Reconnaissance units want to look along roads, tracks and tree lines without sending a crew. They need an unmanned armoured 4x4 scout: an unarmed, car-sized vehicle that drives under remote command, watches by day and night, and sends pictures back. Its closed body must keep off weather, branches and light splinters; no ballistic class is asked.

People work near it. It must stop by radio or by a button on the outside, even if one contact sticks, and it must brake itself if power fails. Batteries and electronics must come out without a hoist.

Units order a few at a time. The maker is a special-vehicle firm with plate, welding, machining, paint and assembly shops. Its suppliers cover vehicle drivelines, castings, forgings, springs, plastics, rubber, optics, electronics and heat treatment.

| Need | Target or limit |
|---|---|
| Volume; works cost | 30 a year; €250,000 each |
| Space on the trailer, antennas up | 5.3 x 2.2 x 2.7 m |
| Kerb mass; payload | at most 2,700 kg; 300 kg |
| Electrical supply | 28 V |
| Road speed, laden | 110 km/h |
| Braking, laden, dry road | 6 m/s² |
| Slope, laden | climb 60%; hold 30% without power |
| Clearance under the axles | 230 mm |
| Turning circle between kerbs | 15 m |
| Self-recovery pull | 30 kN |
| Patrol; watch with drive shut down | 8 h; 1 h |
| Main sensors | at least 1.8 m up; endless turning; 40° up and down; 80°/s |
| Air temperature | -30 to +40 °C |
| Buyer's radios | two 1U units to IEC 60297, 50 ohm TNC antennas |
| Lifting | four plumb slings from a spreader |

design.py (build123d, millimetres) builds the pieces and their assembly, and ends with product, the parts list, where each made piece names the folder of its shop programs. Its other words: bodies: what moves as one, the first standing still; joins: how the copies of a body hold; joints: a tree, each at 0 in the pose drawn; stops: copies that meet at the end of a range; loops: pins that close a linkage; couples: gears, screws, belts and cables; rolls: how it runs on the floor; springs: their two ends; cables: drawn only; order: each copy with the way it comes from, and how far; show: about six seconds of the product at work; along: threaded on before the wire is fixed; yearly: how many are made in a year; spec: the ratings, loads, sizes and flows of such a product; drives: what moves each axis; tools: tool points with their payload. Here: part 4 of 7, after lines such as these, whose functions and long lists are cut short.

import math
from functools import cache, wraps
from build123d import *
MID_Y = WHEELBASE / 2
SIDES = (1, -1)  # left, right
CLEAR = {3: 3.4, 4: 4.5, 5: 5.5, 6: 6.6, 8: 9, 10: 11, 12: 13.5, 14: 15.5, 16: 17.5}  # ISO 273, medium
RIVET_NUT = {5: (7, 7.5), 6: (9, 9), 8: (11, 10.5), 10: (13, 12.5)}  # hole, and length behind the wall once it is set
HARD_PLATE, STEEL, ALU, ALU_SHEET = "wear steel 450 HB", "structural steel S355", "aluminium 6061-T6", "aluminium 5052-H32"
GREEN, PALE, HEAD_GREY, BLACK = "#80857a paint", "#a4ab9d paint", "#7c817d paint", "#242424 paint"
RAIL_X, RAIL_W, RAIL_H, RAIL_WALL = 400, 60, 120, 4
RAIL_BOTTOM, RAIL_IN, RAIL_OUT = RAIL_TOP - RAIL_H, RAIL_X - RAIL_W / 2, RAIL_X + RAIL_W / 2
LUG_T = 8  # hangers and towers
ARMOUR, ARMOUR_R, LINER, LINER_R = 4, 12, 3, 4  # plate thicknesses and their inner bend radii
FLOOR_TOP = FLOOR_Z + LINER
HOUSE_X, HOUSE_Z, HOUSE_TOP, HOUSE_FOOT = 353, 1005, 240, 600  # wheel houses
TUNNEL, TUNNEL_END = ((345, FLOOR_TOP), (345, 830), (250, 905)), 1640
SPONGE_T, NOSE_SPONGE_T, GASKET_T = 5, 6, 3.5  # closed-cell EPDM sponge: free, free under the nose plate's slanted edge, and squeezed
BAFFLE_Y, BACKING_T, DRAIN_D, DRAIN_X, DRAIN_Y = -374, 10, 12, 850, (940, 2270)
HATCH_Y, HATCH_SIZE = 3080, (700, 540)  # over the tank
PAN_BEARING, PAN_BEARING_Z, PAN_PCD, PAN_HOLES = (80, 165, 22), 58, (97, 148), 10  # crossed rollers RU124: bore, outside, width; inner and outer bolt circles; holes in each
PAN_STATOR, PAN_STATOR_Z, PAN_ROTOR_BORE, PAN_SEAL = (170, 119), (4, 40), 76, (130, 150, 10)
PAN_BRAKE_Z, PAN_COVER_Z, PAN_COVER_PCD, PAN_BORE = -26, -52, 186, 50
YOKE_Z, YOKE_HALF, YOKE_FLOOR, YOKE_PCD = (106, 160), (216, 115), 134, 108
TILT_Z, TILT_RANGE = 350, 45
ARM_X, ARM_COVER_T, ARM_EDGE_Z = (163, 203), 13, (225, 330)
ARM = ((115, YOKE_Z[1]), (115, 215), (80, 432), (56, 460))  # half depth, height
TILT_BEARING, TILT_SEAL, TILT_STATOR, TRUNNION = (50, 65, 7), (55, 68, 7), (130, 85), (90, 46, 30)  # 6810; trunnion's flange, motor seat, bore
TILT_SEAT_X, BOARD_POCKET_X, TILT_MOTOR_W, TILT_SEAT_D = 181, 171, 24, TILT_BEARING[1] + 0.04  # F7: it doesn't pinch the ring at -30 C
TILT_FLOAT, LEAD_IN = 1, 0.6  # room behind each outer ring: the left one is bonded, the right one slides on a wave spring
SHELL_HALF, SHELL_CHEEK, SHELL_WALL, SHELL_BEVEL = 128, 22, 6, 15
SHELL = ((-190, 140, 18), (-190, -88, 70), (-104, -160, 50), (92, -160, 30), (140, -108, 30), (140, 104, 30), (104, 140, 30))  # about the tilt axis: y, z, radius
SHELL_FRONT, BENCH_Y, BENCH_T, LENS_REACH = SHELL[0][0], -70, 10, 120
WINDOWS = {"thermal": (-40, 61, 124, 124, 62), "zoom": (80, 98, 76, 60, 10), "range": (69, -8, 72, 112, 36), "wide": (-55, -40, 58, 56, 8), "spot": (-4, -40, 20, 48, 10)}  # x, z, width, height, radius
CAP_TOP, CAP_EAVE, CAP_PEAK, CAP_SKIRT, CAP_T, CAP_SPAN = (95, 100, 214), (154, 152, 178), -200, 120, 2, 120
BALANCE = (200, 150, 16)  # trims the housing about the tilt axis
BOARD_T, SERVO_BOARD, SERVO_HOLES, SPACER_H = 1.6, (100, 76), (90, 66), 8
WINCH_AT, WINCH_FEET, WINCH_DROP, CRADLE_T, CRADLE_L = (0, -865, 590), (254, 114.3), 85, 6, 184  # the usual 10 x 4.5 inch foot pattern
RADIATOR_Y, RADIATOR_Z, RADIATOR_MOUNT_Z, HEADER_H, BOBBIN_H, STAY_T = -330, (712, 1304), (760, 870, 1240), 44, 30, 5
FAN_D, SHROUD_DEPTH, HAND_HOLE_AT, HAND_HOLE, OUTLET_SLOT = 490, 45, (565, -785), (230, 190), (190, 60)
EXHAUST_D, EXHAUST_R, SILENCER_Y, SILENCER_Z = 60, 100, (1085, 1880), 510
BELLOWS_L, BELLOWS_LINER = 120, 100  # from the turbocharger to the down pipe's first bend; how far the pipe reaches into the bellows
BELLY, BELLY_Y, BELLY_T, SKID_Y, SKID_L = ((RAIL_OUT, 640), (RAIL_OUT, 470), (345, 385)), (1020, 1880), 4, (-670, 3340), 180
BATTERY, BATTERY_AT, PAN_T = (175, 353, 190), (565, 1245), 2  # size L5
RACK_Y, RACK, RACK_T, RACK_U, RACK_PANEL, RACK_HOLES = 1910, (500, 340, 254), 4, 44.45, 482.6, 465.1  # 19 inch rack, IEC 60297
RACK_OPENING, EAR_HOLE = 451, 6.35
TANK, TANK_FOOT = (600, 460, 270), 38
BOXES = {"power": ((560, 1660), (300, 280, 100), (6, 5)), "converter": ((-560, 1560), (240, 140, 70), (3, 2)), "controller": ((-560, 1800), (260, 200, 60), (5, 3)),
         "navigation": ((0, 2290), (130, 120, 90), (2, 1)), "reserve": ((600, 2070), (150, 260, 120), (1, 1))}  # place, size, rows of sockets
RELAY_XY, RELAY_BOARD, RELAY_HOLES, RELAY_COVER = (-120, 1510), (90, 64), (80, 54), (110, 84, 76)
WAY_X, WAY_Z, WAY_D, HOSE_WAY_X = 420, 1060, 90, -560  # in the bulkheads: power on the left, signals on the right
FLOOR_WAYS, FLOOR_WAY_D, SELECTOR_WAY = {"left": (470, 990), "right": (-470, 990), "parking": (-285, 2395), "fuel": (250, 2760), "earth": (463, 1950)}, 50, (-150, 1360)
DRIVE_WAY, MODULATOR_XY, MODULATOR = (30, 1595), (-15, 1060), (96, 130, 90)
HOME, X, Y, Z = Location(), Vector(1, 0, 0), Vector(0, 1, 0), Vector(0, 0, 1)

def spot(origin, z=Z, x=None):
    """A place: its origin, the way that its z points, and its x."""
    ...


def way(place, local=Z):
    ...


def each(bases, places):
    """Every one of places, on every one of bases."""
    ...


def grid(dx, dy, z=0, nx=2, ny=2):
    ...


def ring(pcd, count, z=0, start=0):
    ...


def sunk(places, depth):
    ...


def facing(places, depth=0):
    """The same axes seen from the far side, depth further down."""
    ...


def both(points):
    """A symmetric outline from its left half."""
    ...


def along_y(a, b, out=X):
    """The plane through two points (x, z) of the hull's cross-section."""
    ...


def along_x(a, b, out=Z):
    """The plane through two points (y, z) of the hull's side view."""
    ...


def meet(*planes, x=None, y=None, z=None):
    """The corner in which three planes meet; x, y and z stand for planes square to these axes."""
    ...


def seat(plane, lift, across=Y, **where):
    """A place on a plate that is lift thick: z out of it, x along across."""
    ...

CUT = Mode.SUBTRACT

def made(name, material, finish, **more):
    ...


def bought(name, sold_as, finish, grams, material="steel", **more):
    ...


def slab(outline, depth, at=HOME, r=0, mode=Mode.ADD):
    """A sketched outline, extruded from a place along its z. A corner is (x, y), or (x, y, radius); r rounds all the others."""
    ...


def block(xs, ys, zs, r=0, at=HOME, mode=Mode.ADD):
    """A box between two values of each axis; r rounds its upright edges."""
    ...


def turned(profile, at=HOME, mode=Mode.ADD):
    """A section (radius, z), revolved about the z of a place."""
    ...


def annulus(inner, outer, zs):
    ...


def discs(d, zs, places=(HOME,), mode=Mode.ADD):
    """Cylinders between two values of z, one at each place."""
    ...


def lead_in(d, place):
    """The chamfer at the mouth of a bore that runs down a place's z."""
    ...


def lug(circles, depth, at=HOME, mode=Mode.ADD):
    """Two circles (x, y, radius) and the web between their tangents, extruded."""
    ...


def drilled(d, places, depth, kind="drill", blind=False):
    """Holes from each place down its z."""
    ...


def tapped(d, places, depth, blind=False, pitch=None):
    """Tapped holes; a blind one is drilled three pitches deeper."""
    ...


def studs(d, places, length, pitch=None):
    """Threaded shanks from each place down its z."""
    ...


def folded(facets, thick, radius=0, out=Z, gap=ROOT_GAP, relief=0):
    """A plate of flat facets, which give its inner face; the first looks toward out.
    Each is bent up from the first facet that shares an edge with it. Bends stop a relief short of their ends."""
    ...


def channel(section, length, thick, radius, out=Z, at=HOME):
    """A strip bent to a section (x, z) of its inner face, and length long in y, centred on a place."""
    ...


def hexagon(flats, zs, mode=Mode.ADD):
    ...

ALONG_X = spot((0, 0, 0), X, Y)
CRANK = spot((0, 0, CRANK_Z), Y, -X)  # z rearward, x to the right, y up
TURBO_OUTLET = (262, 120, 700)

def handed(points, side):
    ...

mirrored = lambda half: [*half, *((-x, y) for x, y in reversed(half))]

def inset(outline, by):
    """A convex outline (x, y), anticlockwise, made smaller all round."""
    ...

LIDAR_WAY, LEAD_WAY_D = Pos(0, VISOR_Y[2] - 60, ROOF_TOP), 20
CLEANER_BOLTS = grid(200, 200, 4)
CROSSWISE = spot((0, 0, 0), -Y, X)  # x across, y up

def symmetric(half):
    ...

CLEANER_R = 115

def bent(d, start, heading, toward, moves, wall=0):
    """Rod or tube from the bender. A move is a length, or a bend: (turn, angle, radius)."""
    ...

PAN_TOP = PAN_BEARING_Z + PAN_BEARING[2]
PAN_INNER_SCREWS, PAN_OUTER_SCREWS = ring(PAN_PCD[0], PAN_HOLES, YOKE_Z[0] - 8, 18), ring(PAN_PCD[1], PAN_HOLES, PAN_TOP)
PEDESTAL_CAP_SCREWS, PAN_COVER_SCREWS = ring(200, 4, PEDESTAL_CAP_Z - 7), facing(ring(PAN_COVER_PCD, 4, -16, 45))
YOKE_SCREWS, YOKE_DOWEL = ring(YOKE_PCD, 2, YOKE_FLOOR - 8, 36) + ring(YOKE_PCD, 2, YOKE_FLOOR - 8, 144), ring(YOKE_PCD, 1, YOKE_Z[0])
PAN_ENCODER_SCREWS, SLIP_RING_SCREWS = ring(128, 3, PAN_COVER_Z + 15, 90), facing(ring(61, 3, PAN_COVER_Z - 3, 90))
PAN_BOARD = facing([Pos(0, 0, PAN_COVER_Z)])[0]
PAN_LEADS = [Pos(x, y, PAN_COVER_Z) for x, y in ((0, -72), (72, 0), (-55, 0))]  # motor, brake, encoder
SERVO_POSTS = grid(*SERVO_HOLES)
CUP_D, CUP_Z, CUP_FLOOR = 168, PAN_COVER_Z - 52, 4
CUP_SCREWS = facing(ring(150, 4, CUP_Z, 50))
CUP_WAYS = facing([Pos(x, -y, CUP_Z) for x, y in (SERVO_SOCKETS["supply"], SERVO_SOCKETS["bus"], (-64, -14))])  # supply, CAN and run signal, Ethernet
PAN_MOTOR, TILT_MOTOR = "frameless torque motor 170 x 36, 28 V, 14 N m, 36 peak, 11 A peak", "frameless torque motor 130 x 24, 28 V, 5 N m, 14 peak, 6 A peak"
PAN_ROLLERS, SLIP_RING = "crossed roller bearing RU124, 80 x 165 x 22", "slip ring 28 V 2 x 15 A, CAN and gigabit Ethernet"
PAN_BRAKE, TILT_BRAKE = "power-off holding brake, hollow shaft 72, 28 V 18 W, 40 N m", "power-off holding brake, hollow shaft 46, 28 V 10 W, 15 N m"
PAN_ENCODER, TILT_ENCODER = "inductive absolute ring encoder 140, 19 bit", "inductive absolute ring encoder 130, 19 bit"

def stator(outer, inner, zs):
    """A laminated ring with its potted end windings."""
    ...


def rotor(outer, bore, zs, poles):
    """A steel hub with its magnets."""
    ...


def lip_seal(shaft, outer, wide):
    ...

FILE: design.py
@bought("Pan inner ring", PAN_ROLLERS, "steel", 950)
def make_pan_inner_ring():
    mid = PAN_BEARING_Z + PAN_BEARING[2] / 2
    with BuildPart() as part:
        turned([(PAN_BEARING[0] / 2, PAN_BEARING_Z), (61.5, PAN_BEARING_Z), (61.5, mid - 6.5), (68, mid), (61.5, mid + 6.5), (61.5, PAN_TOP), (PAN_BEARING[0] / 2, PAN_TOP)])
        tapped(5, sunk(PAN_INNER_SCREWS, YOKE_Z[0] - 8 - PAN_TOP), PAN_BEARING[2])
    return part.part


@made("Pan shaft", "stainless steel 304", "stainless steel")
def make_pan_shaft():
    """Three steps take the rotor, the brake's disc and the encoder's ring, each against a shoulder."""
    top, r, seal, rotor_r = YOKE_Z[0], PAN_BEARING[0] / 2, PAN_SEAL[0] / 2, PAN_ROTOR_BORE / 2 - 0.02
    with BuildPart() as part:
        turned([(PAN_BORE / 2, -36), (33.5, -36), (33.98, -35.5), (33.98, -30), (35.5, -30), (35.98, -29.5), (35.98, -4), (rotor_r - 0.5, -4), (rotor_r, -3.5), (rotor_r, PAN_STATOR_Z[1] - 4),
                (r - 1, PAN_STATOR_Z[1] - 4), (r, PAN_STATOR_Z[1] - 3), (r, PAN_TOP), (58, PAN_TOP), (58, PAN_TOP + 2), (seal, PAN_TOP + 2), (seal, top - 2), (seal - 1, top),
                (36.98, top), (36.98, top + 4), (36, top + 5), (PAN_BORE / 2, top + 5)])
        drilled(10, sunk(PAN_INNER_SCREWS, -8), 8, "counterbore")
        drilled(CLEAR[5], PAN_INNER_SCREWS, top - 8 - PAN_TOP)
        tapped(8, sunk(YOKE_SCREWS, YOKE_FLOOR - 8 - top), 14, True)
        drilled(6, YOKE_DOWEL, 8, "ream", True)
    return part.part


@bought("Pan stator", PAN_MOTOR, "copper", 2300)
def make_pan_stator():
    return stator(*PAN_STATOR, PAN_STATOR_Z)


@bought("Pan rotor", PAN_MOTOR, "steel", 1250)
def make_pan_rotor():
    return rotor(PAN_STATOR[1] - 2, PAN_ROTOR_BORE, (PAN_STATOR_Z[0] + 4, PAN_STATOR_Z[1] - 4), 22)


@bought("Pan brake", PAN_BRAKE, "blackened steel", 1500)
def make_pan_brake():
    with BuildPart() as part:
        turned([(44, PAN_BRAKE_Z), (78, PAN_BRAKE_Z), (78, -6), (100, -6), (100, 0), (50, 0), (50, -3.9), (66, -3.9), (66, -10.1), (44, -10.1)])
        discs(CLEAR[5], (-10, -16), PAN_COVER_SCREWS, CUT)
        discs(9, (0, -PAN_COVER_Z), PAN_LEADS[:1], CUT)
    return part.part


@bought("Pan brake disc", PAN_BRAKE, "steel", 380)
def make_pan_brake_disc():
    with BuildPart() as part:
        turned([(36, -20), (42, -20), (42, -10), (64, -10), (64, -4), (36, -4)])
    return part.part


@made("Pan cover", ALU, "black anodised aluminium")
def make_pan_cover():
    with BuildPart() as part:
        turned([(25.5, PAN_COVER_Z), (84, PAN_COVER_Z), (86, PAN_COVER_Z + 2), (86, -16), (100, -16), (100, -6), (80, -6), (80, PAN_COVER_Z + 9), (25.5, PAN_COVER_Z + 9)])
        drilled(CLEAR[5], PAN_COVER_SCREWS, 10)
        tapped(3, sunk(PAN_ENCODER_SCREWS, 6) + sunk(SLIP_RING_SCREWS, 3) + each(PAN_BOARD, SERVO_POSTS), 9)
        tapped(4, sunk(CUP_SCREWS, PAN_COVER_Z - CUP_Z), 9)
        drilled(9, sunk(PAN_LEADS, -9), 9)
    return part.part


@made("Servo cover", "PA12", "black plastic")
def make_servo_cover():
    """A cup that shuts the pan servo board in."""
    with BuildPart() as part:
        discs(CUP_D, (CUP_Z, PAN_COVER_Z))
        discs(CUP_D - 2 * LINER, (CUP_Z + CUP_FLOOR, PAN_COVER_Z), mode=CUT)
        discs(14, (0, CUP_Z - PAN_COVER_Z), CUP_SCREWS)
        discs(CLEAR[4], (0, CUP_Z - PAN_COVER_Z), CUP_SCREWS, CUT)
        discs(LEAD_WAY_D, (0, -CUP_FLOOR), CUP_WAYS, CUT)
    return part.part


@bought("Pan encoder", PAN_ENCODER, "#1d5a36 plastic", 140, "FR4")
def make_pan_encoder():
    with BuildPart() as part:
        annulus(72, 116, (PAN_COVER_Z + 9, PAN_COVER_Z + 15))
        for screw in PAN_ENCODER_SCREWS:
            block((-9, 6), (-6, 6), (-6, 0), at=screw)
        discs(CLEAR[3], (0, -6), PAN_ENCODER_SCREWS, CUT)
    return part.part


@bought("Pan encoder ring", PAN_ENCODER, "aluminium", 110, "aluminium")
def make_pan_encoder_ring():
    with BuildPart() as part:
        annulus(68, 112, (-36, -30))
    return part.part


@bought("Slip ring", SLIP_RING, "black plastic", 200, "aluminium")
def make_slip_ring():
    with BuildPart() as part:
        turned([(0, PAN_COVER_Z - 3), (35, PAN_COVER_Z - 3), (35, PAN_COVER_Z), (25.4, PAN_COVER_Z), (25.4, PAN_COVER_Z + 9), (21, PAN_COVER_Z + 9), (21, 20), (8.05, 20), (8.05, 10), (14.05, 10), (14.05, -40), (0, -40)])
        discs(CLEAR[3], (0, -3), SLIP_RING_SCREWS, CUT)
    return part.part


@bought("Slip ring rotor", SLIP_RING, "brass", 90, "brass")
def make_slip_ring_rotor():
    """The collar at its top is bonded into the shaft's bore."""
    with BuildPart() as part:
        turned([(0, -39.9), (14, -39.9), (14, 9.9), (8, 9.9), (8, 22), (PAN_BORE / 2 - 0.05, 22), (PAN_BORE / 2 - 0.05, 34), (0, 34)])
    return part.part


@made("Servo board", "FR4", "green")
def make_servo_board():
    with BuildPart() as part:
        block((-SERVO_BOARD[0] / 2, SERVO_BOARD[0] / 2), (-SERVO_BOARD[1] / 2, SERVO_BOARD[1] / 2), (0, BOARD_T))
        discs(3.2, (0, BOARD_T), SERVO_POSTS, CUT)
    return part.part


@bought("Board spacer", "hexagon spacer M3 x 8, male-female", "brass", 2, "brass")
def make_board_spacer():
    with BuildPart() as part:
        hexagon(5.5, (0, SPACER_H))
        studs(3, [HOME], 4)
        tapped(3, [Pos(0, 0, SPACER_H)], 6)
    return part.part


# ======================================== Sensor head: yoke ========================================
ARM_W = ARM_X[1] - ARM_X[0]
ARM_SCREWS = facing([Pos(s * (ARM_X[0] + ARM_W / 2), y, YOKE_Z[0] + 22) for s in SIDES for y in (-92, 92)])
ARM_DOWELS = [Pos(s * (ARM_X[0] + ARM_W / 2), y, YOKE_Z[1]) for s in SIDES for y in (-68, 68)]
DUCT_W, DUCT_Z, TRAY = 18, YOKE_FLOOR - 16, (ARM_X[0], 95)
TRAY_SCREWS, TRAY_DRAINS, DUCT_COVER_W = grid(2 * TRAY[0] - 40, 90, YOKE_FLOOR + 2), grid(280, 160, YOKE_FLOOR), 124
ARM_AT = spot((0, 0, TILT_Z), X, Y)  # z outward along the tilt axis, x rearward, y up
ARM_OUTLINE = symmetric([(y, z - TILT_Z, 10 * (k > 0)) for k, (y, z) in enumerate(ARM)])
ARM_POCKET = symmetric([(76, -178), (88, -130), (62, -60)])
ARM_COVER_SCREWS = [Pos(s * x, y, ARM_X[1] + 6) for s in SIDES for x, y in ((96, -130), (80, -30), (52, 80))]
ARM_EDGE_SCREWS = [seat(along_y((s * ARM[1][0], ARM[1][1]), (s * ARM[2][0], ARM[2][1]), X * s), 0, y=3 - sum(ARM_X) / 2, z=z) for s in SIDES for z in ARM_EDGE_Z]
ARM_EDGE_SCREWS = each(Pos(0, -TILT_Z) * Rot(-90, 0, 0), ARM_EDGE_SCREWS)  # they blank the holes for a lifting bracket
TILT_BOARD = Pos(0, -128, BOARD_POCKET_X)
TILT_BRAKE_SCREWS = ring(116, 3, TILT_SEAT_X + 22, 90)


@made("Yoke base", ALU, HEAD_GREY)
def make_yoke_base():
    w, d = YOKE_HALF
    with BuildPart() as part:
        block((-w, w), (-d, d), YOKE_Z, 16)
        chamfer(part.edges().group_by(Axis.Z)[0], 8)
        block((-TRAY[0], TRAY[0]), (-TRAY[1], TRAY[1]), (YOKE_FLOOR, YOKE_Z[1]), 12, mode=CUT)
        with BuildSketch(Plane.XY.offset(DUCT_Z)):
            SlotOverall(2 * (ARM_X[1] - 6), DUCT_W)
            Circle(30)
        extrude(amount=YOKE_Z[1] - DUCT_Z, mode=CUT)
        discs(74, (YOKE_Z[0], YOKE_Z[0] + 6), mode=CUT)
        discs(PAN_BORE, YOKE_Z, mode=CUT)
        drilled(15, sunk(YOKE_SCREWS, -8), 8, "counterbore")
        drilled(CLEAR[8], YOKE_SCREWS, YOKE_FLOOR - 8 - YOKE_Z[0])
        drilled(15, sunk(ARM_SCREWS, -22), 22, "counterbore")
        drilled(CLEAR[8], ARM_SCREWS, YOKE_Z[1] - YOKE_Z[0] - 22)
        drilled(6, ARM_DOWELS, 10, "ream", True)
        drilled(6.1, facing(YOKE_DOWEL), 8, "ream", True)
        tapped(4, sunk(TRAY_SCREWS, 2), 9, True)
        drilled(8, TRAY_DRAINS, YOKE_FLOOR - YOKE_Z[0])
    return part.part


@made("Duct cover", ALU_SHEET, "#4c504d paint")
def make_duct_cover():
    """Its ends turn up and shut the duct where this runs on under the arms; rain drains off on either side."""
    half = TRAY[0] - 2.4
    with BuildPart() as part:
        channel(mirrored([(half, YOKE_Z[1]), (half, YOKE_FLOOR + 2)]), DUCT_COVER_W, 2, 2, X)
        discs(CLEAR[4], (0, -2), TRAY_SCREWS, CUT)
    return part.part


@made("Yoke arm", ALU, HEAD_GREY)
def make_yoke_arm():
    """Both arms are alike: the round seat takes the stator on the left, and the brake on the right."""
    foot = lambda places: each(ARM_AT.inverse(), [p for p in places if p.position.X > 0])
    with BuildPart() as part:
        slab(ARM_OUTLINE, ARM_W, Pos(0, 0, ARM_X[0]))
        slab(ARM_POCKET, ARM_X[1] - BOARD_POCKET_X, Pos(0, 0, BOARD_POCKET_X), 8, CUT)
        discs(TILT_STATOR[0] + 0.04, (TILT_SEAT_X, ARM_X[1]), mode=CUT)
        discs(TILT_SEAT_D, (TILT_SEAT_X - TILT_BEARING[2] - TILT_FLOAT, TILT_SEAT_X), mode=CUT)
        discs(59, ARM_X, mode=CUT)
        discs(TILT_SEAL[1], (ARM_X[0], ARM_X[0] + TILT_SEAL[2]), mode=CUT)
        lead_in(TILT_STATOR[0] + 0.04, Pos(0, 0, ARM_X[1]))
        lead_in(TILT_SEAT_D, Pos(0, 0, TILT_SEAT_X))
        lead_in(TILT_SEAL[1], spot((0, 0, ARM_X[0]), -Z))
        tapped(4, ARM_EDGE_SCREWS, 9, True)
        tapped(4, sunk(ARM_COVER_SCREWS, 6), 10, True)
        tapped(4, sunk(TILT_BRAKE_SCREWS, 22), 9, True)
        tapped(3, each(TILT_BOARD, SERVO_POSTS), 5, True)
        tapped(8, sunk(foot(ARM_SCREWS), YOKE_Z[1] - YOKE_Z[0] - 22), 17, True)
        drilled(6.1, facing(foot(ARM_DOWELS)), 8, "ream", True)
        drilled(DUCT_W, facing(foot([Pos(ARM_X[1] - 15, 0, YOKE_Z[1])])), 14)
    return part.part


@made("Arm cover", ALU, "#70767a paint")
def make_arm_cover():
    with BuildPart() as part:
        slab(ARM_OUTLINE, ARM_COVER_T, Pos(0, 0, ARM_X[1]))
        chamfer(part.edges().group_by(Axis.Z)[-1].filter_by(lambda e: e.center().Y > ARM[0][1] - TILT_Z + 1), 8)
        lug([(0, 0, 67), (0, -100, 60)], ARM_COVER_T - 2, Pos(0, 0, ARM_X[1]), CUT)
        drilled(8, sunk(ARM_COVER_SCREWS, 6 - ARM_COVER_T), ARM_COVER_T - 6, "counterbore")
        drilled(CLEAR[4], ARM_COVER_SCREWS, 6)
    return part.part


TILT_BALLS = "ball bearing 6810-2RS, 50 x 65 x 7"


@bought("Tilt outer ring", TILT_BALLS, "steel", 25)
def make_tilt_outer_ring():
    with BuildPart() as part:
        turned([(30, 0), (32.5, 0), (32.5, 7), (30, 7), (30, 4.85), (30.85, 3.5), (30, 2.15)])
    return part.part


@bought("Tilt inner ring", TILT_BALLS, "steel", 27)
def make_tilt_inner_ring():
    with BuildPart() as part:
        turned([(25, 0), (27.5, 0), (27.5, 1.6), (29.6, 1.6), (30.8, 3.5), (29.6, 5.4), (27.5, 5.4), (27.5, 7), (25, 7)])
    return part.part


@made("Bearing spacer", "stainless steel 304", "stainless steel")
def make_bearing_spacer():
    """It lies between a bearing's inner ring and the bonded rotor or brake disc, and keeps the ring on its shoulder."""
    with BuildPart() as part:
        annulus(TILT_BEARING[0] + 0.1, 56, (0, 3))
    return part.part


@bought("Wave spring", "bearing preload wave spring 60 x 64.8, 2.5 free, 60 N at 1", "stainless steel", 2, "spring steel")
def make_wave_spring():
    """Drawn flat, at its fitted height"""
    with BuildPart() as part:
        annulus(60, 64.8, (-TILT_FLOAT, 0))
    return part.part


@bought("Tilt seal", "low-friction shaft seal 55 x 68 x 7", "black rubber", 12, "rubber NBR")
def make_tilt_seal():
    return lip_seal(*TILT_SEAL)


@bought("Tilt stator", TILT_MOTOR, "copper", 1050)
def make_tilt_stator():
    return stator(*TILT_STATOR, (TILT_SEAT_X, TILT_SEAT_X + TILT_MOTOR_W))


@bought("Tilt rotor", TILT_MOTOR, "steel", 480)
def make_tilt_rotor():
    return rotor(TILT_STATOR[1] - 2, TRUNNION[1], (TILT_SEAT_X + 3, TILT_SEAT_X + TILT_MOTOR_W - 3), 16)


@bought("Tilt brake", TILT_BRAKE, "blackened steel", 900)
def make_tilt_brake():
    x = TILT_SEAT_X
    with BuildPart() as part:
        turned([(31, x), (TILT_STATOR[0] / 2, x), (TILT_STATOR[0] / 2, x + 17), (31, x + 17), (31, x + 7.1), (50, x + 7.1), (50, x + 2.9), (31, x + 2.9)])
        discs(CLEAR[4], (-5, -22), TILT_BRAKE_SCREWS, CUT)
    return part.part


@bought("Tilt brake disc", TILT_BRAKE, "steel", 190)
def make_tilt_brake_disc():
    x = TILT_SEAT_X
    with BuildPart() as part:
        turned([(TRUNNION[1] / 2, x + 3), (48, x + 3), (48, x + 7), (29, x + 7), (29, x + 23), (TRUNNION[1] / 2, x + 23)])
    return part.part


@bought("Tilt encoder", TILT_ENCODER, "#1d5a36 plastic", 110, "FR4")
def make_tilt_encoder():
    with BuildPart() as part:
        annulus(62, 126, (TILT_SEAT_X + 17, TILT_SEAT_X + 22))
        discs(CLEAR[4], (0, -5), TILT_BRAKE_SCREWS, CUT)
    return part.part


@bought("Tilt encoder ring", TILT_ENCODER, "aluminium", 60, "aluminium")
def make_tilt_encoder_ring():
    with BuildPart() as part:
        annulus(TRUNNION[1], 96, (TILT_SEAT_X + 23, TILT_SEAT_X + 26))
    return part.part


# ======================================== Sensor head: housing ========================================
SHELL_X = SHELL_HALF + SHELL_CHEEK
TRUNNION_SCREWS = ring(74, 4, SHELL_X + 4, 45)
SHELL_BOSSES = ((-154, 133), (-166, -84), (-60, -146), (118, -108), (100, 125))
SHELL_RIBS, RIB_WALL = [(s * CAP_SPAN / 2, SHELL[0][1] + 2) for s in SIDES], 11  # they thicken the top under the cap's posts
SHELL_BEADS = [(SHELL_BOSSES[0][0], SHELL[0][1] - 1), *SHELL_BOSSES[1:], *SHELL_RIBS]  # the first lies in the roof, above the zoom camera's view
CHEEK_DOWELS, BENCH_DOWELS = ((-60, 134.5), (124, -102)), [(BENCH_Y + BENCH_T / 2, z) for z in (-70, 70)]
DOWEL_FIT, DOWEL_SLOT, DOWEL_DEPTH = 4.02, 5, 6  # in each cheek, the second dowel of the housing and that of the bench lie in slots that point at the first
CHEEK_SCREWS = [Pos(y, z, SHELL_HALF + 8) for y, z in SHELL_BOSSES]
BENCH_Z = (-122, 128)
BENCH_SCREWS = [Pos(BENCH_Y + BENCH_T / 2, z, SHELL_HALF + 8) for z in (-90, 90)]
FACE_AT, BENCH_AT = Pos(0, SHELL_FRONT) * CROSSWISE, Pos(0, BENCH_Y + BENCH_T) * CROSSWISE  # z forward
CAP_POSTS = grid(CAP_SPAN, CAP_SPAN, SHELL[0][1])
DRYER_AT = spot((0, -35, SHELL[2][1]), -Z, X)
BALANCE_AT, BALANCE_SCREWS = spot((0, SHELL[4][0], -20), Y, X), grid(BALANCE[0] - 30, BALANCE[1] - 50, BALANCE[2])
DRYER_SCREWS = grid(196, 0, 6, ny=1)
SENSORS = {"thermal": (96, 96, 150, 112), "zoom": (60, 56, 130, 50), "range": (60, 96, 110, 52), "wide": (46, 46, 60, 44)}  # body: width, height, length; lens
GYRO_AT = BENCH_AT * spot((0, -98, 0), -Z, X)
sensor_screws = lambda name: [Pos(WINDOWS[name][0] + s * (SENSORS[name][0] / 2 - 7), WINDOWS[name][1] + s * (SENSORS[name][1] / 2 - 7), BENCH_T) for s in SIDES]
GYRO_SCREWS = grid(62, 0, 4, ny=1)


def pane(name, margin, zs, at=HOME, mode=Mode.ADD):
    x, y, w, h, r = WINDOWS[name]
    with BuildSketch(Plane(at * Pos(x, y, zs[0]))) as sketch:
        if w == h == 2 * r:
            Circle(r + margin)
        elif w == 2 * r:
            SlotOverall(h + 2 * margin, w + 2 * margin, rotation=90)
        else:
            RectangleRounded(w + 2 * margin, h + 2 * margin, r + margin)
    extrude(sketch.sketch, zs[1] - zs[0], dir=way(at), mode=mode)


def shell_inside(depth, at):
    """The room in the housing: its walls less the bosses for the cheeks' screws."""
    with BuildSketch(Plane(at)) as room:
        Polygon(*inset([p[:2] for p in SHELL], SHELL_WALL), align=None)
        for y, z, r in SHELL:
            fillet(room.vertices().sort_by_distance((y, z, 0))[0], r - SHELL_WALL)
        with Locations(*SHELL_BEADS):
            Circle(13, mode=CUT)
        for corner in [v.center() for v in room.vertices() if min(math.dist((v.X, v.Y), b) for b in SHELL_BEADS) < 13.01]:
            fillet(room.vertices().sort_by_distance(corner)[0], 3)
    extrude(room.sketch, depth, dir=way(at), mode=CUT)


def shell_casting(half=SHELL_HALF):
    slab(SHELL, 2 * half, ALONG_X * Pos(0, 0, -half))
    shell_inside(2 * half, ALONG_X * Pos(0, 0, -half))


@made("Sensor housing", "aluminium A356", "#6c706a paint")
def make_sensor_housing():
    with BuildPart() as part:
        shell_casting()
        for name in WINDOWS:
            pane(name, 0.1, (-3, 0), FACE_AT, CUT)
            pane(name, -3.5, (-SHELL_WALL - 1, 0), FACE_AT, CUT)
        tapped(5, [spot((s * SHELL_HALF, y, z), X * s) for s in SIDES for y, z in SHELL_BOSSES], 12, True)
        drilled(4, [spot((s * SHELL_HALF, y, z), X * s) for s in SIDES for y, z in CHEEK_DOWELS], 8, "ream", True)
        tapped(6, CAP_POSTS, RIB_WALL)
        tapped(6, sunk(each(BALANCE_AT, BALANCE_SCREWS), BALANCE[2]), SHELL_WALL)
        tapped(4, sunk(each(DRYER_AT, DRYER_SCREWS), 6), SHELL_WALL)
        drilled(12, [DRYER_AT * Pos(0, -20)], SHELL_WALL)
    return part.part


def shell_cheek(side):
    """Drawn along the tilt axis, with z outward."""
    flip = lambda places: [Pos(side * p.position.X, p.position.Y, p.position.Z) for p in places]
    with BuildPart() as part:
        slab([(side * y, z, r) for y, z, r in SHELL], SHELL_CHEEK, Pos(0, 0, SHELL_HALF))
        chamfer(part.edges().group_by(Axis.Z)[-1], SHELL_BEVEL)
        for y0, y1 in ((-150, BENCH_Y - 8), (56, 104)):
            block((side * y0, side * y1), (-76, 100), (SHELL_HALF, SHELL_X - 6), 12, mode=CUT)
        discs(40, (SHELL_HALF, SHELL_X), mode=CUT)
        lead_in(40, Pos(0, 0, SHELL_X))
        drilled(DOWEL_FIT, facing([Pos(side * y, z, SHELL_HALF) for y, z in (CHEEK_DOWELS[0], BENCH_DOWELS[0])]), DOWEL_DEPTH, "ream", True)
        for pins in (CHEEK_DOWELS, BENCH_DOWELS):
            first, second = (Vector(side * y, z, SHELL_HALF) for y, z in pins)
            with BuildSketch(Plane(second, x_dir=first - second, z_dir=Z)):
                SlotOverall(DOWEL_SLOT, DOWEL_FIT)
            extrude(amount=DOWEL_DEPTH, mode=CUT)
        drilled(10, sunk(flip(CHEEK_SCREWS + BENCH_SCREWS), 8 - SHELL_CHEEK), SHELL_CHEEK - 8, "counterbore")
        drilled(CLEAR[5], flip(CHEEK_SCREWS + BENCH_SCREWS), 8)
        tapped(5, sunk(TRUNNION_SCREWS, 4), 12, True)
    return part.part


@made("Left housing cheek", ALU, "#6c706a paint")
def make_left_housing_cheek():
    return shell_cheek(1)


@made("Right housing cheek", ALU, "#6c706a paint")
def make_right_housing_cheek():
    return shell_cheek(-1)


@made("Trunnion", "stainless steel 304", "stainless steel")
def make_trunnion():
    flange, motor, bore = (d / 2 for d in TRUNNION)
    r, shoulder, end = TILT_BEARING[0] / 2 + 0.005, SHELL_X + 10, TILT_SEAT_X + 26  # k5
    seal, ring_x = TILT_SEAL[0] / 2, TILT_SEAT_X - TILT_BEARING[2]
    with BuildPart() as part:
        turned([(bore, SHELL_X - 8), (19.5, SHELL_X - 8), (19.98, SHELL_X - 7.5), (19.98, SHELL_X), (flange, SHELL_X), (flange, shoulder), (seal, shoulder), (seal, ring_x), (r, ring_x), (r, TILT_SEAT_X + 2), (r - 0.6, TILT_SEAT_X + 3),
                (motor - 0.02, TILT_SEAT_X + 3), (motor - 0.02, end - 0.5), (motor - 0.5, end), (bore, end)])
        drilled(10, sunk(TRUNNION_SCREWS, -6), 6, "counterbore")
        drilled(CLEAR[5], TRUNNION_SCREWS, 4)
    return part.part


@made("Optical bench", ALU, "black anodised aluminium")
def make_optical_bench():
    with BuildPart() as part:
        block((-SHELL_HALF, SHELL_HALF), BENCH_Z, (0, BENCH_T), 6)
        for name, (*_, lens) in SENSORS.items():
            discs(min(lens, SENSORS[name][0] - 12) + 1, (0, BENCH_T), [Pos(WINDOWS[name][:2])], CUT)
            drilled(CLEAR[4], sensor_screws(name), BENCH_T)
        tapped(4, sunk(each(BENCH_AT.inverse() * GYRO_AT, GYRO_SCREWS), 4), BENCH_T)
        tapped(5, [spot((s * SHELL_HALF, p.position.Y, BENCH_T / 2), X * s) for s in SIDES for p in BENCH_SCREWS], 11, True)
        drilled(4, [spot((s * SHELL_HALF, z, BENCH_T / 2), X * s) for s in SIDES for _, z in BENCH_DOWELS], 8, "ream", True)
    return part.part


def sensor(name):
    """A body behind the bench, and a lens that reaches through it toward its window."""
    (w, h, length, lens), at = SENSORS[name], Pos(WINDOWS[name][:2])
    with BuildPart() as part:
        block((-w / 2, w / 2), (-h / 2, h / 2), (-length, 0), 4, at)
        turned([(0, 0), (min(lens, w - 12) / 2, 0), (min(lens, w - 12) / 2, LENS_REACH), (min(lens, w - 12) / 2 - 3, LENS_REACH), (0, LENS_REACH - 4)], at)
        tapped(4, sunk(sensor_screws(name), BENCH_T), 9)
    return part.part


@bought("Thermal imager", "thermal imager 640 x 512 with zoom lens, 12 V 15 W", "black plastic", 3400, "aluminium")
def make_thermal_imager():
    return sensor("thermal")


@bought("Zoom camera", "zoom block camera 1080p, 30 x, 12 V 6 W", "#2f3236 paint", 650, "aluminium")
def make_zoom_camera():
    return sensor("zoom")


@bought("Rangefinder", "eye-safe laser rangefinder module, 12 V 8 W", "#4b4f55 paint", 1100, "aluminium")
def make_rangefinder():
    return sensor("range")


@bought("Wide camera", "low-light wide-angle camera, 12 V 3 W", "black plastic", 260, "aluminium")
def make_wide_camera():
    return sensor("wide")


@bought("Gyro", "two-axis fibre-optic gyro with video and CAN hub and a 12 V supply for the sensors, 28 V 50 W", "#b08a3c paint", 380, "aluminium")
def make_gyro():
    with BuildPart() as part:
        block((-37, 37), (-20, 20), (0, 4), 4)
        block((-25, 25), (-20, 20), (4, 56), 4)
        discs(CLEAR[4], (0, -4), GYRO_SCREWS, CUT)
    return part.part


def window(name):
    with BuildPart() as part:
        pane(name, 0, (-3, -0.5))
    return part.part


@bought("Thermal window", "germanium window 124 x 2.5, hard-carbon coated", "#2a1410 plastic", 160, "glass")
def make_thermal_window():
    return window("thermal")


@bought("Zoom window", "coated window 76 x 60 x 2.5", "#231c1c plastic", 28, "glass")
def make_zoom_window():
    return window("zoom")


@bought("Rangefinder window", "coated window 72 x 112 x 2.5", "#3c161e plastic", 44, "glass")
def make_rangefinder_window():
    return window("range")


@bought("Wide window", "coated window 58 x 56 x 2.5", "#121212 plastic", 20, "glass")
def make_wide_window():
    return window("wide")


@bought("Sight glass", "humidity indicator glass 20 x 48 x 2.5", "#9a9c98 plastic", 6, "glass")
def make_sight_glass():
    return window("spot")


@bought("Desiccator", "flanged desiccant cartridge with breather valve", "#8b8f82 paint", 320, "aluminium")
def make_desiccator():
    with BuildPart() as part:
        block((-108, 108), (-40, 40), (0, 6), 6)
        block((-88, 88), (-40, 40), (6, 18), 6)
        discs(CLEAR[4], (0, -6), DRYER_SCREWS, CUT)
    return part.part


@made("Balance plate", STEEL, "#6c706a paint")
def make_balance_plate():
    w, h, t = BALANCE
    with BuildPart() as part:
        block((-w / 2, w / 2), (-h / 2, h / 2), (0, t), 12)
        drilled(CLEAR[6], BALANCE_SCREWS, t)
    return part.part


@made("Cap post", ALU, HEAD_GREY)
def make_cap_post():
    high = CAP_TOP[2] - SHELL[0][1]
    with BuildPart() as part:
        discs(14, (0, high))
        studs(6, [HOME], RIB_WALL)
        turned([(2.2, 0), (4, 0), (4, -2), (2.2, -2)], mode=CUT)
        tapped(5, [Pos(0, 0, high)], 11, True)
    return part.part


@made("Sun cap", ALU_SHEET, "#a9b0aa paint")
def make_sun_cap():
    """A hipped roof with a peak and two skirts; its four hips are welded."""
    (w, d, top), (ew, ed, eave) = CAP_TOP, CAP_EAVE
    fore, aft = (Vector(w, s * d, top) for s in (-1, 1))
    front, back = (Vector(ew, s * ed, eave) for s in (-1, 1))
    peak = meet(along_x((-d, top), (-ed, eave)), x=ew, y=CAP_PEAK)
    half = [[fore, aft, back, front], [front, back, Vector(ew, ed, CAP_SKIRT + 14), Vector(ew, ed - 20, CAP_SKIRT), Vector(ew, 30 - ed, CAP_SKIRT), peak]]
    with BuildPart() as part:
        folded([both([fore, aft]), *(handed(f, s) for s in SIDES for f in half), both([peak, front, fore]), both([aft, back])], CAP_T, 2, gap=0.3, relief=CAP_T)
        discs(CLEAR[5], (top, top + CAP_T), grid(CAP_SPAN, CAP_SPAN), CUT)
    return part.part


# ======================================== Winch, cooling, exhaust and guards ========================================
WINCH = "electric winch 53 kN with 28 V 3.4 kW motor, reversing contactor, 265:1 planetary reducer and load brake"
CONTACTOR = ((175, 295), (-40, 40), (45, 95))
WINCH_BOLTS = facing(grid(*WINCH_FEET, -WINCH_DROP), CRADLE_T)


@made("Winch cradle", STEEL, BLACK)
def make_winch_cradle():
    half = RAIL_IN - CRADLE_T
    with BuildPart() as part:
        channel(mirrored([(half, 50), (half, -WINCH_DROP)]), CRADLE_L, CRADLE_T, 12, X)
        discs(CLEAR[10], (0, -CRADLE_T), WINCH_BOLTS, CUT)
    return part.part


CRADLE_RIBS = [Pos(0, s * (CRADLE_L - LUG_T) / 2, -WINCH_DROP) * CROSSWISE for s in SIDES]


@made("Cradle rib", STEEL, BLACK)
def make_cradle_rib():
    """Two of them keep the rope's pull from twisting the cradle; the rope runs out through the front one."""
    half = RAIL_IN - CRADLE_T
    with BuildPart() as part:
        slab(symmetric([(half - 13, 0), (half, 13), (half, WINCH_DROP)]), LUG_T, Pos(0, 0, -LUG_T / 2))
        block((-110, 110), (11, 63), (-LUG_T, LUG_T), 12, mode=CUT)
    return part.part


@bought("Winch", WINCH, "#2c2c2e paint", 24000)
def make_winch():
    with BuildPart() as part:
        for x in (-147, 107):
            slab(symmetric([(75, -WINCH_DROP), (80, 0, 30), (62, 80, 12)]), 40, ALONG_X * Pos(0, 0, x))
        turned([(0, 147), (55, 147), (55, 290), (44, 305), (0, 305)], ALONG_X)  # motor
        block(*CONTACTOR, 8)
        turned([(0, -147), (66, -147), (66, -245), (52, -262), (0, -262)], ALONG_X)  # reducer and brake
        discs(14, (-110, 110), each(ALONG_X, [Pos(s * 50, 66) for s in SIDES]))
        discs(40.1, (-140, 140), [ALONG_X], CUT)
        tapped(10, sunk(WINCH_BOLTS, CRADLE_T), 24)
    return part.part


@bought("Winch drum", WINCH, "#2c2c2e paint", 5500)
def make_winch_drum():
    half = [(20, 139.9), (20, 106.9), (73, 106.9), (73, 102), (32, 102)]
    with BuildPart() as part:
        turned([(0, 139.9), *half, *((r, -z) for r, z in reversed(half)), (0, -139.9)], ALONG_X)
    return part.part


@bought("Winch rope", "synthetic rope 10 mm x 25 m, 90 kN", "#77797c plastic", 1600, "HDPE")
def make_winch_rope():
    with BuildPart() as part:
        turned([(32, -101), (68, -101), (68, 101), (32, 101)], ALONG_X)
    return part.part


@bought("Bobbin mount", "rubber-metal isolator 40 x 30, M8 stud and M8 nut", "black rubber", 70)
def make_bobbin_mount():
    with BuildPart() as part:
        turned([(0, 0), (20, 0), (20, 3), (18, BOBBIN_H / 2), (20, BOBBIN_H - 3), (20, BOBBIN_H), (0, BOBBIN_H)])
        studs(8, [Pos(0, 0, BOBBIN_H + 16)], 16)
        tapped(8, facing([HOME]), 15)
    return part.part


# The fan draws 2 m3/s against 490 Pa through the whole core of 0.3 m2, which carries off 100 kW at a rise of 45 K.
COOLER = "cooling pack: radiator with a low-temperature section, full shroud and brushless fan 28 V 2.2 kW"
RADIATOR_HALF = HOUSE_X - LINER - BOBBIN_H
RADIATOR_MOUNTS = [spot((s * (HOUSE_X - LINER), RADIATOR_Y, z), X * -s, Y) for z in RADIATOR_MOUNT_Z for s in SIDES]
FAN_AT, CORE = spot((0, RADIATOR_Y + 35, sum(RADIATOR_Z) / 2), Y, X), (RADIATOR_HALF - 25, (RADIATOR_Z[1] - RADIATOR_Z[0]) / 2 - HEADER_H)
FAN_BACK, CORE_RECESS = SHROUD_DEPTH + 130, 5
SHROUD_SCREWS, FAN_EARS = grid(CORE[0] + RADIATOR_HALF, 360, 4), ring(FAN_D + 30, 4, SHROUD_DEPTH + 4, 45)
HOSE_STUBS, CHARGE_STUBS = ([FAN_AT * Pos(x, s * (CORE[1] + HEADER_H / 2 + 2)) for x, s in stubs] for stubs in (((0, -1), (-100, 1)), ((150, -1), (240, -1))))


@made("Radiator stay", STEEL, BLACK)
def make_radiator_stay():
    """It stands out from the baffle, and takes an upper bobbin at the origin."""
    root = BAFFLE_Y + LINER - RADIATOR_Y
    with BuildPart() as part:
        slab([(root, -45), (22, -22, 10), (22, 22, 10), (root, 45)], -STAY_T)
        discs(CLEAR[8], (0, -STAY_T), mode=CUT)
    return part.part


@bought("Radiator", COOLER, "aluminium", 21000, "aluminium")
def make_radiator():
    (low, high), ys = RADIATOR_Z, (RADIATOR_Y - 35, RADIATOR_Y + 35)
    with BuildPart() as part:
        block((-RADIATOR_HALF, RADIATOR_HALF), ys, RADIATOR_Z, 6)
        for y in (ys[0], ys[1] - CORE_RECESS):
            block((-CORE[0], CORE[0]), (y, y + CORE_RECESS), (low + HEADER_H, high - HEADER_H), mode=CUT)
        discs(36, (0, 30), HOSE_STUBS)
        discs(22, (0, 30), CHARGE_STUBS)
        discs(44, (high, high + 20), [Pos(200, RADIATOR_Y)])
        tapped(8, facing(RADIATOR_MOUNTS, -BOBBIN_H), 19)
        tapped(6, sunk(each(FAN_AT, SHROUD_SCREWS), 4), 15)
    return part.part


@bought("Fan shroud", COOLER, "black plastic", 1500, "PA6-GF30")
def make_fan_shroud():
    w, h = CORE
    with BuildPart() as part:
        block((-w, w), (-h, h), (-CORE_RECESS, SHROUD_DEPTH), 6)
        block((3 - w, w - 3), (3 - h, h - 3), (-CORE_RECESS, SHROUD_DEPTH - 3), 3, mode=CUT)
        discs(FAN_D, (0, SHROUD_DEPTH), mode=CUT)
        for tab in SHROUD_SCREWS:
            block((-13, 13), (-15, 15), (-4, 0), at=tab)
        discs(16, (-4, -19), FAN_EARS)
        discs(CLEAR[6], (0, -4), SHROUD_SCREWS, CUT)
        tapped(6, sunk(FAN_EARS, 4), 15)
    return part.part


@bought("Radiator fan", COOLER, "black plastic", 6500, "PA6-GF30")
def make_radiator_fan():
    with BuildPart() as part:
        annulus(FAN_D - 8, FAN_D, (SHROUD_DEPTH - 3, SHROUD_DEPTH + 70))
        for ear in FAN_EARS:
            block((-17, 10), (-12, 12), (-4, 0), at=ear)
        discs(CLEAR[6], (0, -4), FAN_EARS, CUT)
        discs(150, (SHROUD_DEPTH + 5, FAN_BACK))
        for blade in ring(0, 7, SHROUD_DEPTH + 35):
            block((66, FAN_D / 2 - 3.5), (-36, 36), (-2, 2), at=blade * Rot(35, 0, 0))
    return part.part


@bought("Air cleaner", "cyclone air cleaner with paper element, 9 m3/min", "black plastic", 4800, "PP")
def make_air_cleaner():
    with BuildPart() as part:
        block((-115, 115), (-115, 115), (0, 4), 10)
        block((-70, 70), (-80, 80), (4, 50))
        turned([(0, -170), (CLEANER_R - 20, -170), (CLEANER_R, -150), (CLEANER_R, 170), (CLEANER_R - 20, 190), (0, 190)], spot((0, 0, CLEANER_R + 12), Y))
        discs(56, (0, CLEANER_R + 20), [spot((0, 60, CLEANER_R + 12), X)])
        discs(CLEAR[6], (0, -4), CLEANER_BOLTS, CUT)
    return part.part


TURBO_END = (CRANK * Pos(TURBO_OUTLET)).position

EXHAUST_BENDS = dict(d=EXHAUST_D, wall=2, start=tuple(TURBO_END + Y * (BELLOWS_L - BELLOWS_LINER)), heading=(0, 1, 0), toward=(0, 0, -1),
                     moves=[BELLOWS_LINER, (0, 90, EXHAUST_R), TURBO_END.Z - SILENCER_Z - 2 * EXHAUST_R, (180, 90, EXHAUST_R), 90])
SILENCER_BOLTS = [spot((LUG_T - RAIL_IN, y, 596), X) for y in (1300, 1540)]


@bought("Exhaust bellows", "two-ply exhaust bellows 60 x 140 with weld ends, 12 of travel along it and 5 across", "stainless steel", 330, "stainless steel 304")
def make_exhaust_bellows():
    """It lets the engine rock and the hot pipe grow. The band clamp that holds it in the turbocharger is left out"""
    r, end = EXHAUST_D / 2, BELLOWS_L - 2
    waves = [(r + (6, 14)[k % 2], 10 + 4 * k) for k in range(25)]
    with BuildPart() as part:
        turned([(r - 2, -22), (r, -22), (r, 6), *((x + 1, z) for x, z in waves), (r + 2, end - 8), (r + 2, end), (r + 0.1, end), (r + 0.1, end - 10), *reversed(waves), (r - 2, 7)])
    return part.part


@made("Down pipe", "stainless steel 304", "stainless steel")
def make_down_pipe():
    """Its front end stands free in the bellows, as a liner."""
    with BuildPart() as part:
        bent(**EXHAUST_BENDS)
    return part.part


@bought("Silencer", "exhaust silencer 150 x 800 with brackets and turned-down tail pipe", "stainless steel", 9500, "stainless steel 304")
def make_silencer():
    (a, b), axis = SILENCER_Y, spot((TURBO_END.X, 0, SILENCER_Z), Y)
    with BuildPart() as part:
        turned([(0, a + 25), (30.1, a + 25), (30.1, a), (32, a), (32, a + 30), (75, a + 60), (75, b - 40), (32, b), (32, b + 70), (0, b + 70)], axis)
        discs(52, (SILENCER_Z, SILENCER_Z - 110), [Pos(TURBO_END.X, b + 40)])
        discs(48, (SILENCER_Z, SILENCER_Z - 110), [Pos(TURBO_END.X, b + 40)], CUT)
        for y in (p.position.Y for p in SILENCER_BOLTS):
            block((-RAIL_IN, LUG_T - RAIL_IN), (y - 20, y + 20), (SILENCER_Z, 612))
            block((-RAIL_IN, TURBO_END.X), (y - 20, y + 20), (SILENCER_Z, SILENCER_Z + LUG_T))
        discs(CLEAR[8], (0, -LUG_T), SILENCER_BOLTS, CUT)
    return part.part


BELLY_BOLTS = [spot((s * (RAIL_OUT + BELLY_T), MID_Y + k * 350, 615), X * s) for s in SIDES for k in (-1, 0, 1)]
SKIDS, SKID_HOLES = [spot((0, y, RAIL_BOTTOM), -Z, X) for y in SKID_Y], grid(2 * RAIL_X, SKID_L - 50, BELLY_T)
SKID_BOLTS = each(SKIDS, SKID_HOLES)
RAIL_NUTS = sunk(BELLY_BOLTS + SKID_BOLTS, BELLY_T) + sunk(SILENCER_BOLTS, LUG_T)


@made("Belly plate", STEEL, BLACK)
def make_belly_plate():
    with BuildPart() as part:
        channel(mirrored(BELLY), BELLY_Y[1] - BELLY_Y[0], BELLY_T, 8, X, Pos(0, sum(BELLY_Y) / 2))
        discs(CLEAR[8], (0, -BELLY_T), BELLY_BOLTS, CUT)
    return part.part


@made("Skid plate", STEEL, BLACK)
def make_skid_plate():
    with BuildPart() as part:
        block((5 - RAIL_OUT, RAIL_OUT - 5), (-SKID_L / 2, SKID_L / 2), (0, BELLY_T), 12)
        discs(CLEAR[8], (0, -BELLY_T), SKID_HOLES, CUT)
    return part.part


# ======================================== Batteries, tank and electronics ========================================
TRAYS = [Pos(s * BATTERY_AT[0], BATTERY_AT[1], FLOOR_TOP) for s in SIDES]
CELLS = [Pos(0, 0, PAN_T) * Rot(0, 0, turn) * Pos(BATTERY[0] / 2, 0) for turn in (0, 180)]
POLES = [Pos(55, s * 135, BATTERY[2]) for s in SIDES]  # plus, minus
STRAP_HALF, FUSE_H = BATTERY[1] / 2 + PAN_T + 2, 45
STRAP_HOLES = grid(50, 2 * STRAP_HALF + 50, LINER)


@made("Battery tray", "steel DC01", BLACK)
def make_battery_tray():
    w, d = BATTERY[0] + 0.4, BATTERY[1] / 2 + 0.4
    base = [Vector(x, y, PAN_T) for x, y in ((-w, -d), (w, -d), (w, d), (-w, d))]
    with BuildPart() as part:
        folded([base, *([base[k - 1], base[k], base[k] + Z * 40, base[k - 1] + Z * 40] for k in range(4))], PAN_T, 3, -Z, 0.5, PAN_T)
    return part.part


@bought("Battery", "AGM battery 12 V 95 Ah, size L5", "black plastic", 26000, "PP")
def make_battery():
    w, d, h = BATTERY
    with BuildPart() as part:
        block((-w / 2, w / 2), (-d / 2, d / 2), (0, h), 6)
        chamfer(part.edges().group_by(Axis.Z)[0] + part.edges().group_by(Axis.Z)[-1], 3)
        discs(18, (0, 18), POLES)
    return part.part


@bought("Battery fuse", "battery-post fuse 400 A with its clamp, under an insulating cap", "#a02018 plastic", 160, "PA6")
def make_battery_fuse():
    with BuildPart() as part:
        turned([(9, 1), (20, 1), (20, FUSE_H - 5), (15, FUSE_H), (0, FUSE_H), (0, 18), (9, 18)])
    return part.part


@bought("Battery pad", "self-adhesive EPDM sponge pad 96 x 330 x 5", "black rubber", 25, "foam")
def make_battery_pad():
    with BuildPart() as part:
        block((-48, 48), (-165, 165), (-SPONGE_T, 0))
    return part.part


STRAP_TOP = PAN_T + BATTERY[2] + GASKET_T


@made("Battery strap", STEEL, "zinc steel")
def make_battery_strap():
    top, half = STRAP_TOP, STRAP_HALF
    with BuildPart() as part:
        channel(mirrored([(half + 42, 0), (half, 0), (half, top)]), 100, LINER, LINER_R, Z, Rot(0, 0, 90))
        discs(CLEAR[8], (0, -LINER), STRAP_HOLES, CUT)
    return part.part


TANK_AT = Pos(0, HATCH_Y + 20, FLOOR_TOP)
TANK_BOLTS = grid(TANK[0] + 2 * TANK_FOOT - 28, TANK[1] - 100, LINER)
TANK_NECK = spot((-200, -TANK[1] / 2 - LINER, TANK[2] - 44), -Y, X)
TANK_FLANGE, TANK_FLANGE_T = (60, 100), 14
SENDER_AT, SENDER_SCREWS = Pos(180, 0, TANK[2] + LINER + TANK_FLANGE_T), ring(84, 4, 5, 45)


@made("Tank pan", ALU_SHEET, "aluminium")
def make_tank_pan():
    """Bottom, with a foot at each side, and both ends."""
    w, d = TANK[0] / 2, TANK[1] / 2
    base = [Vector(x, y, LINER) for x, y in mirrored([(w, -d), (w, 12 - d), (w + TANK_FOOT, 12 - d), (w + TANK_FOOT, d - 12), (w, d - 12), (w, d)])]
    wall = lambda a, b: [a, b, *(p + Z * (TANK[2] - LINER - h) + X * math.copysign(c, -p.X) for p, h, c in ((b, LINER_R, 0), (b, 0, LINER_R), (a, 0, LINER_R), (a, LINER_R, 0)))]
    with BuildPart() as part:
        folded([base, wall(base[-1], base[0]), wall(base[5], base[6])], LINER, LINER_R, -Z)
        discs(CLEAR[8], (0, -LINER), TANK_BOLTS, CUT)
        discs(34, (0, -LINER), [TANK_NECK], CUT)
    return part.part


@made("Tank hood", ALU_SHEET, "aluminium")
def make_tank_hood():
    with BuildPart() as part:
        channel(mirrored([(TANK[0] / 2, LINER), (TANK[0] / 2, TANK[2])]), TANK[1] - 2, LINER, LINER_R, X)
        discs(TANK_FLANGE[0], (0, -LINER), sunk([SENDER_AT], TANK_FLANGE_T), CUT)
    return part.part


@made("Tank flange", ALU, "aluminium")
def make_tank_flange():
    """Its holes are blind, so that no screw passes the pump's gasket."""
    with BuildPart() as part:
        annulus(*TANK_FLANGE, (-TANK_FLANGE_T, 0))
        tapped(5, sunk(SENDER_SCREWS, 5), 9, True)
    return part.part


@made("Tank neck", ALU, "aluminium")
def make_tank_neck():
    with BuildPart() as part:
        turned([(17, 0), (21, 0), (21, 38), (20, 40), (17, 40)])
    return part.part


@bought("Fuel pump", "in-tank diesel pump 28 V 40 W with level sender, return port, vent valve and gasket", "black plastic", 900, "acetal (POM)")
def make_fuel_pump():
    with BuildPart() as part:
        turned([(0, -TANK[2]), (26, -TANK[2]), (26, -150), (10, -140), (10, -20), (29, -20), (29, 0), (50, 0), (50, 5), (22, 5), (22, 20), (0, 20)])
        discs(CLEAR[5], (0, -5), SENDER_SCREWS, CUT)
    return part.part


RACK_AT = Pos(0, RACK_Y, FLOOR_TOP + BOBBIN_H + RACK_T) * Rot(0, 0, -90)  # the panels face the right door
RACK_FEET = grid(RACK[0] - 32, RACK[1] - 80)
RACK_UNITS = {"computer": (0, 2, ("spare", "Ethernet", "CAN", "supply")),  # first U, height in U, sockets
              "command": (2, 1, ("first whip", "Ethernet", "second whip", "stop", "supply")), "video": (3, 1, ("whip", "Ethernet", "supply")),
              "switch": (4, 1, ("computer", "command", "video", "spare", "supply", "head", "lidar", "left camera", "right camera", "left port", "right port", "near camera"))}
RACK_SLOTS = {name: Pos(0, -RACK[1] / 2 - RACK_T, 16 + RACK_U * first) for name, (first, _, _) in RACK_UNITS.items()}
RACK_SOCKETS = {name: dict(zip(sockets, each(grid(400 / len(sockets), 0, nx=len(sockets), ny=1), [spot((0, -15, RACK_U / 2), -Y)]))) for name, (_, _, sockets) in RACK_UNITS.items()}
LID_SCREWS = [spot((s * (RACK[0] / 2 + 2 * RACK_T), y, RACK[2] - 22), X * s) for s in SIDES for y in (-120, 130)]
ear_screws = lambda name: [spot((s * RACK_HOLES / 2, -3, z), -Y) for s in SIDES for z in (EAR_HOLE, RACK_U * RACK_UNITS[name][1] - EAR_HOLE)]
RACK_NUTS = sunk([p for name, slot in RACK_SLOTS.items() for p in each(slot, ear_screws(name))], 3) + sunk(LID_SCREWS, RACK_T)


@made("Rack body", ALU_SHEET, "aluminium")
def make_rack_body():
    w, d, h = RACK[0] / 2, RACK[1] / 2, RACK[2]
    side = [(w, 14 - d, 0), (w, d, 0), (w, d, h), (w, 14 - d, h), (w, 14 - d, h - 12), (w, -d, h - 12), (w, -d, 14), (w, 14 - d, 14)]
    flange = [side[5], side[6], (RACK_OPENING / 2, -d, 14), (RACK_OPENING / 2, -d, h - 12)]
    with BuildPart() as part:
        folded([both([Vector(p) for p in side[:2]]), *(handed(f, s) for s in SIDES for f in (side, flange))], RACK_T, RACK_T, -Z, 0)
        discs(CLEAR[8], (0, -RACK_T), RACK_FEET, CUT)
        drilled(RIVET_NUT[5][0], RACK_NUTS, RACK_T)
    return part.part


@made("Rack lid", ALU_SHEET, "aluminium")
def make_rack_lid():
    half = RACK[0] / 2 + RACK_T
    with BuildPart() as part:
        channel(mirrored([(half, RACK[2] - 36), (half, RACK[2] + RACK_T)]), RACK[1] - 30, RACK_T, RACK_T, X, Pos(0, 10))
        discs(CLEAR[5], (0, -RACK_T), LID_SCREWS, CUT)
    return part.part


def rack_unit(name):
    units = RACK_UNITS[name][1]
    with BuildPart() as part:
        block((-RACK_PANEL / 2, RACK_PANEL / 2), (-3, 0), (0.4, units * RACK_U - 0.4))
        block((-220, 220), (0, 300), (1, units * RACK_U - 1))
        discs(16, (0, -12), RACK_SOCKETS[name].values())
        discs(CLEAR[5], (0, -3), ear_screws(name), CUT)
    return part.part


@bought("Driving computer", "rugged computer 2U, 12 V 250 W, with CAN and gigabit Ethernet", "#3d4146 paint", 11000, "aluminium")
def make_driving_computer():
    return rack_unit("computer")


@bought("Network switch", "rugged gigabit switch 1U with 11 ports and PoE, 12 V 60 W", "#30343a paint", 3500, "aluminium")
def make_network_switch():
    return rack_unit("switch")


@bought("Command radio", "UHF command radio 1U with radio stop, 12 V 60 W", "#4d5a44 paint", 4500, "aluminium")
def make_command_radio():
    return rack_unit("command")


@bought("Video radio", "2.4 GHz video radio 1U, 12 V 50 W", "#4d5a44 paint", 4200, "aluminium")
def make_video_radio():
    return rack_unit("video")


BOX_AT = {name: Pos(*at, FLOOR_TOP) for name, (at, _, _) in BOXES.items()}
BOX_SCREWS = {name: grid(w + 20, d - 30, 4) for name, (_, (w, d, _), _) in BOXES.items()}
BOX_SOCKETS = {name: grid(50, 50, h + 16, *rows) for name, (_, (_, _, h), rows) in BOXES.items()}


def sealed_box(name):
    """A case on a flange, with keyed round sockets in its lid."""
    w, d, h = BOXES[name][1]
    with BuildPart() as part:
        block((-w / 2 - 20, w / 2 + 20), (-d / 2, d / 2), (0, 4), 6)
        block((-w / 2, w / 2), (-d / 2, d / 2), (4, h), 12)
        discs(28, (0, -16), BOX_SOCKETS[name])
        discs(CLEAR[6], (0, -4), BOX_SCREWS[name], CUT)
    return part.part


@bought("Power unit", "power distribution unit 28 V with 500 A battery contactor, 250 A reserve contactor, diode-fed reserve bar, fuses, outputs switched over CAN and a hard-wired run input", "#454a42 paint", 8500, "aluminium")
def make_power_unit():
    return sealed_box("power")


@bought("Converter", "DC converter 28 V to 12 V 80 A", "black anodised aluminium", 2800, "aluminium")
def make_converter():
    return sealed_box("converter")


@bought("Chassis controller", "by-wire chassis controller and CAN gateway with 10 A outputs, 12 V", "#8a8d90 paint", 2400, "aluminium")
def make_chassis_controller():
    return sealed_box("controller")


@bought("Navigation unit", "inertial navigation unit with GNSS receiver, 12 V 12 W", "#b08a3c paint", 1500, "aluminium")
def make_navigation_unit():
    return sealed_box("navigation")


@bought("Reserve battery", "lithium titanate battery 25 V 10 Ah, 200 A for 10 s, with 250 A fuse and charger", "#454a42 paint", 7500, "aluminium")
def make_reserve_battery():
    return sealed_box("reserve")


TUNNEL_TOP = TUNNEL[-1][1] + LINER
TUNNEL_WAYS = [Pos(*at, TUNNEL_TOP) for at in (SELECTOR_WAY, DRIVE_WAY)]
RELAY_AT, RELAY_POSTS = Pos(*RELAY_XY, TUNNEL_TOP), grid(*RELAY_HOLES)
COVER_SCREWS = grid(RELAY_COVER[0] + 20, RELAY_COVER[1] - 20, 4)


@made("Stop board", "FR4", "green")
def make_stop_board():
    with BuildPart() as part:
        block((-RELAY_BOARD[0] / 2, RELAY_BOARD[0] / 2), (-RELAY_BOARD[1] / 2, RELAY_BOARD[1] / 2), (0, BOARD_T))
        discs(3.2, (0, BOARD_T), RELAY_POSTS, CUT)
    return part.part


@made("Stop board cover", "PA12", "black plastic")
def make_stop_board_cover():
    """Shut all round, and bedded in sealant on the tunnel; the leads leave by a membrane in its top."""
    w, d, h = RELAY_COVER
    with BuildPart() as part:
        block((-w / 2 - 20, w / 2 + 20), (-d / 2 - 5, d / 2 + 5), (0, 4), 8)
        block((-w / 2, w / 2), (-d / 2, d / 2), (0, h), 8)
        block((LINER - w / 2, w / 2 - LINER), (LINER - d / 2, d / 2 - LINER), (0, h - LINER), 5, mode=CUT)
        discs(FLOOR_WAY_D, (0, h), mode=CUT)
        discs(CLEAR[6], (0, -4), COVER_SCREWS, CUT)
    return part.part


def grommet(hole, wall, lip, flange=3, barb=3, membrane=False):
    """The wall lies under z = 0. Each lead pierces a membrane, which closes round it; these holes are left out"""
    r = hole / 2
    with BuildPart() as part:
        turned([(r - lip, 2), (r, 2), (r + flange, 0), (r, 0), (r, -wall), (r + barb, -wall), (r, -wall - 2), (r - lip, -wall - 2)])
        if membrane:
            discs(hole - lip, (1, 2))
    return part.part


@bought("Large grommet", "cable grommet for a 90 hole in 3 mm", "black rubber", 12, "rubber EPDM")
def make_large_grommet():
    return grommet(WAY_D, LINER, 4)
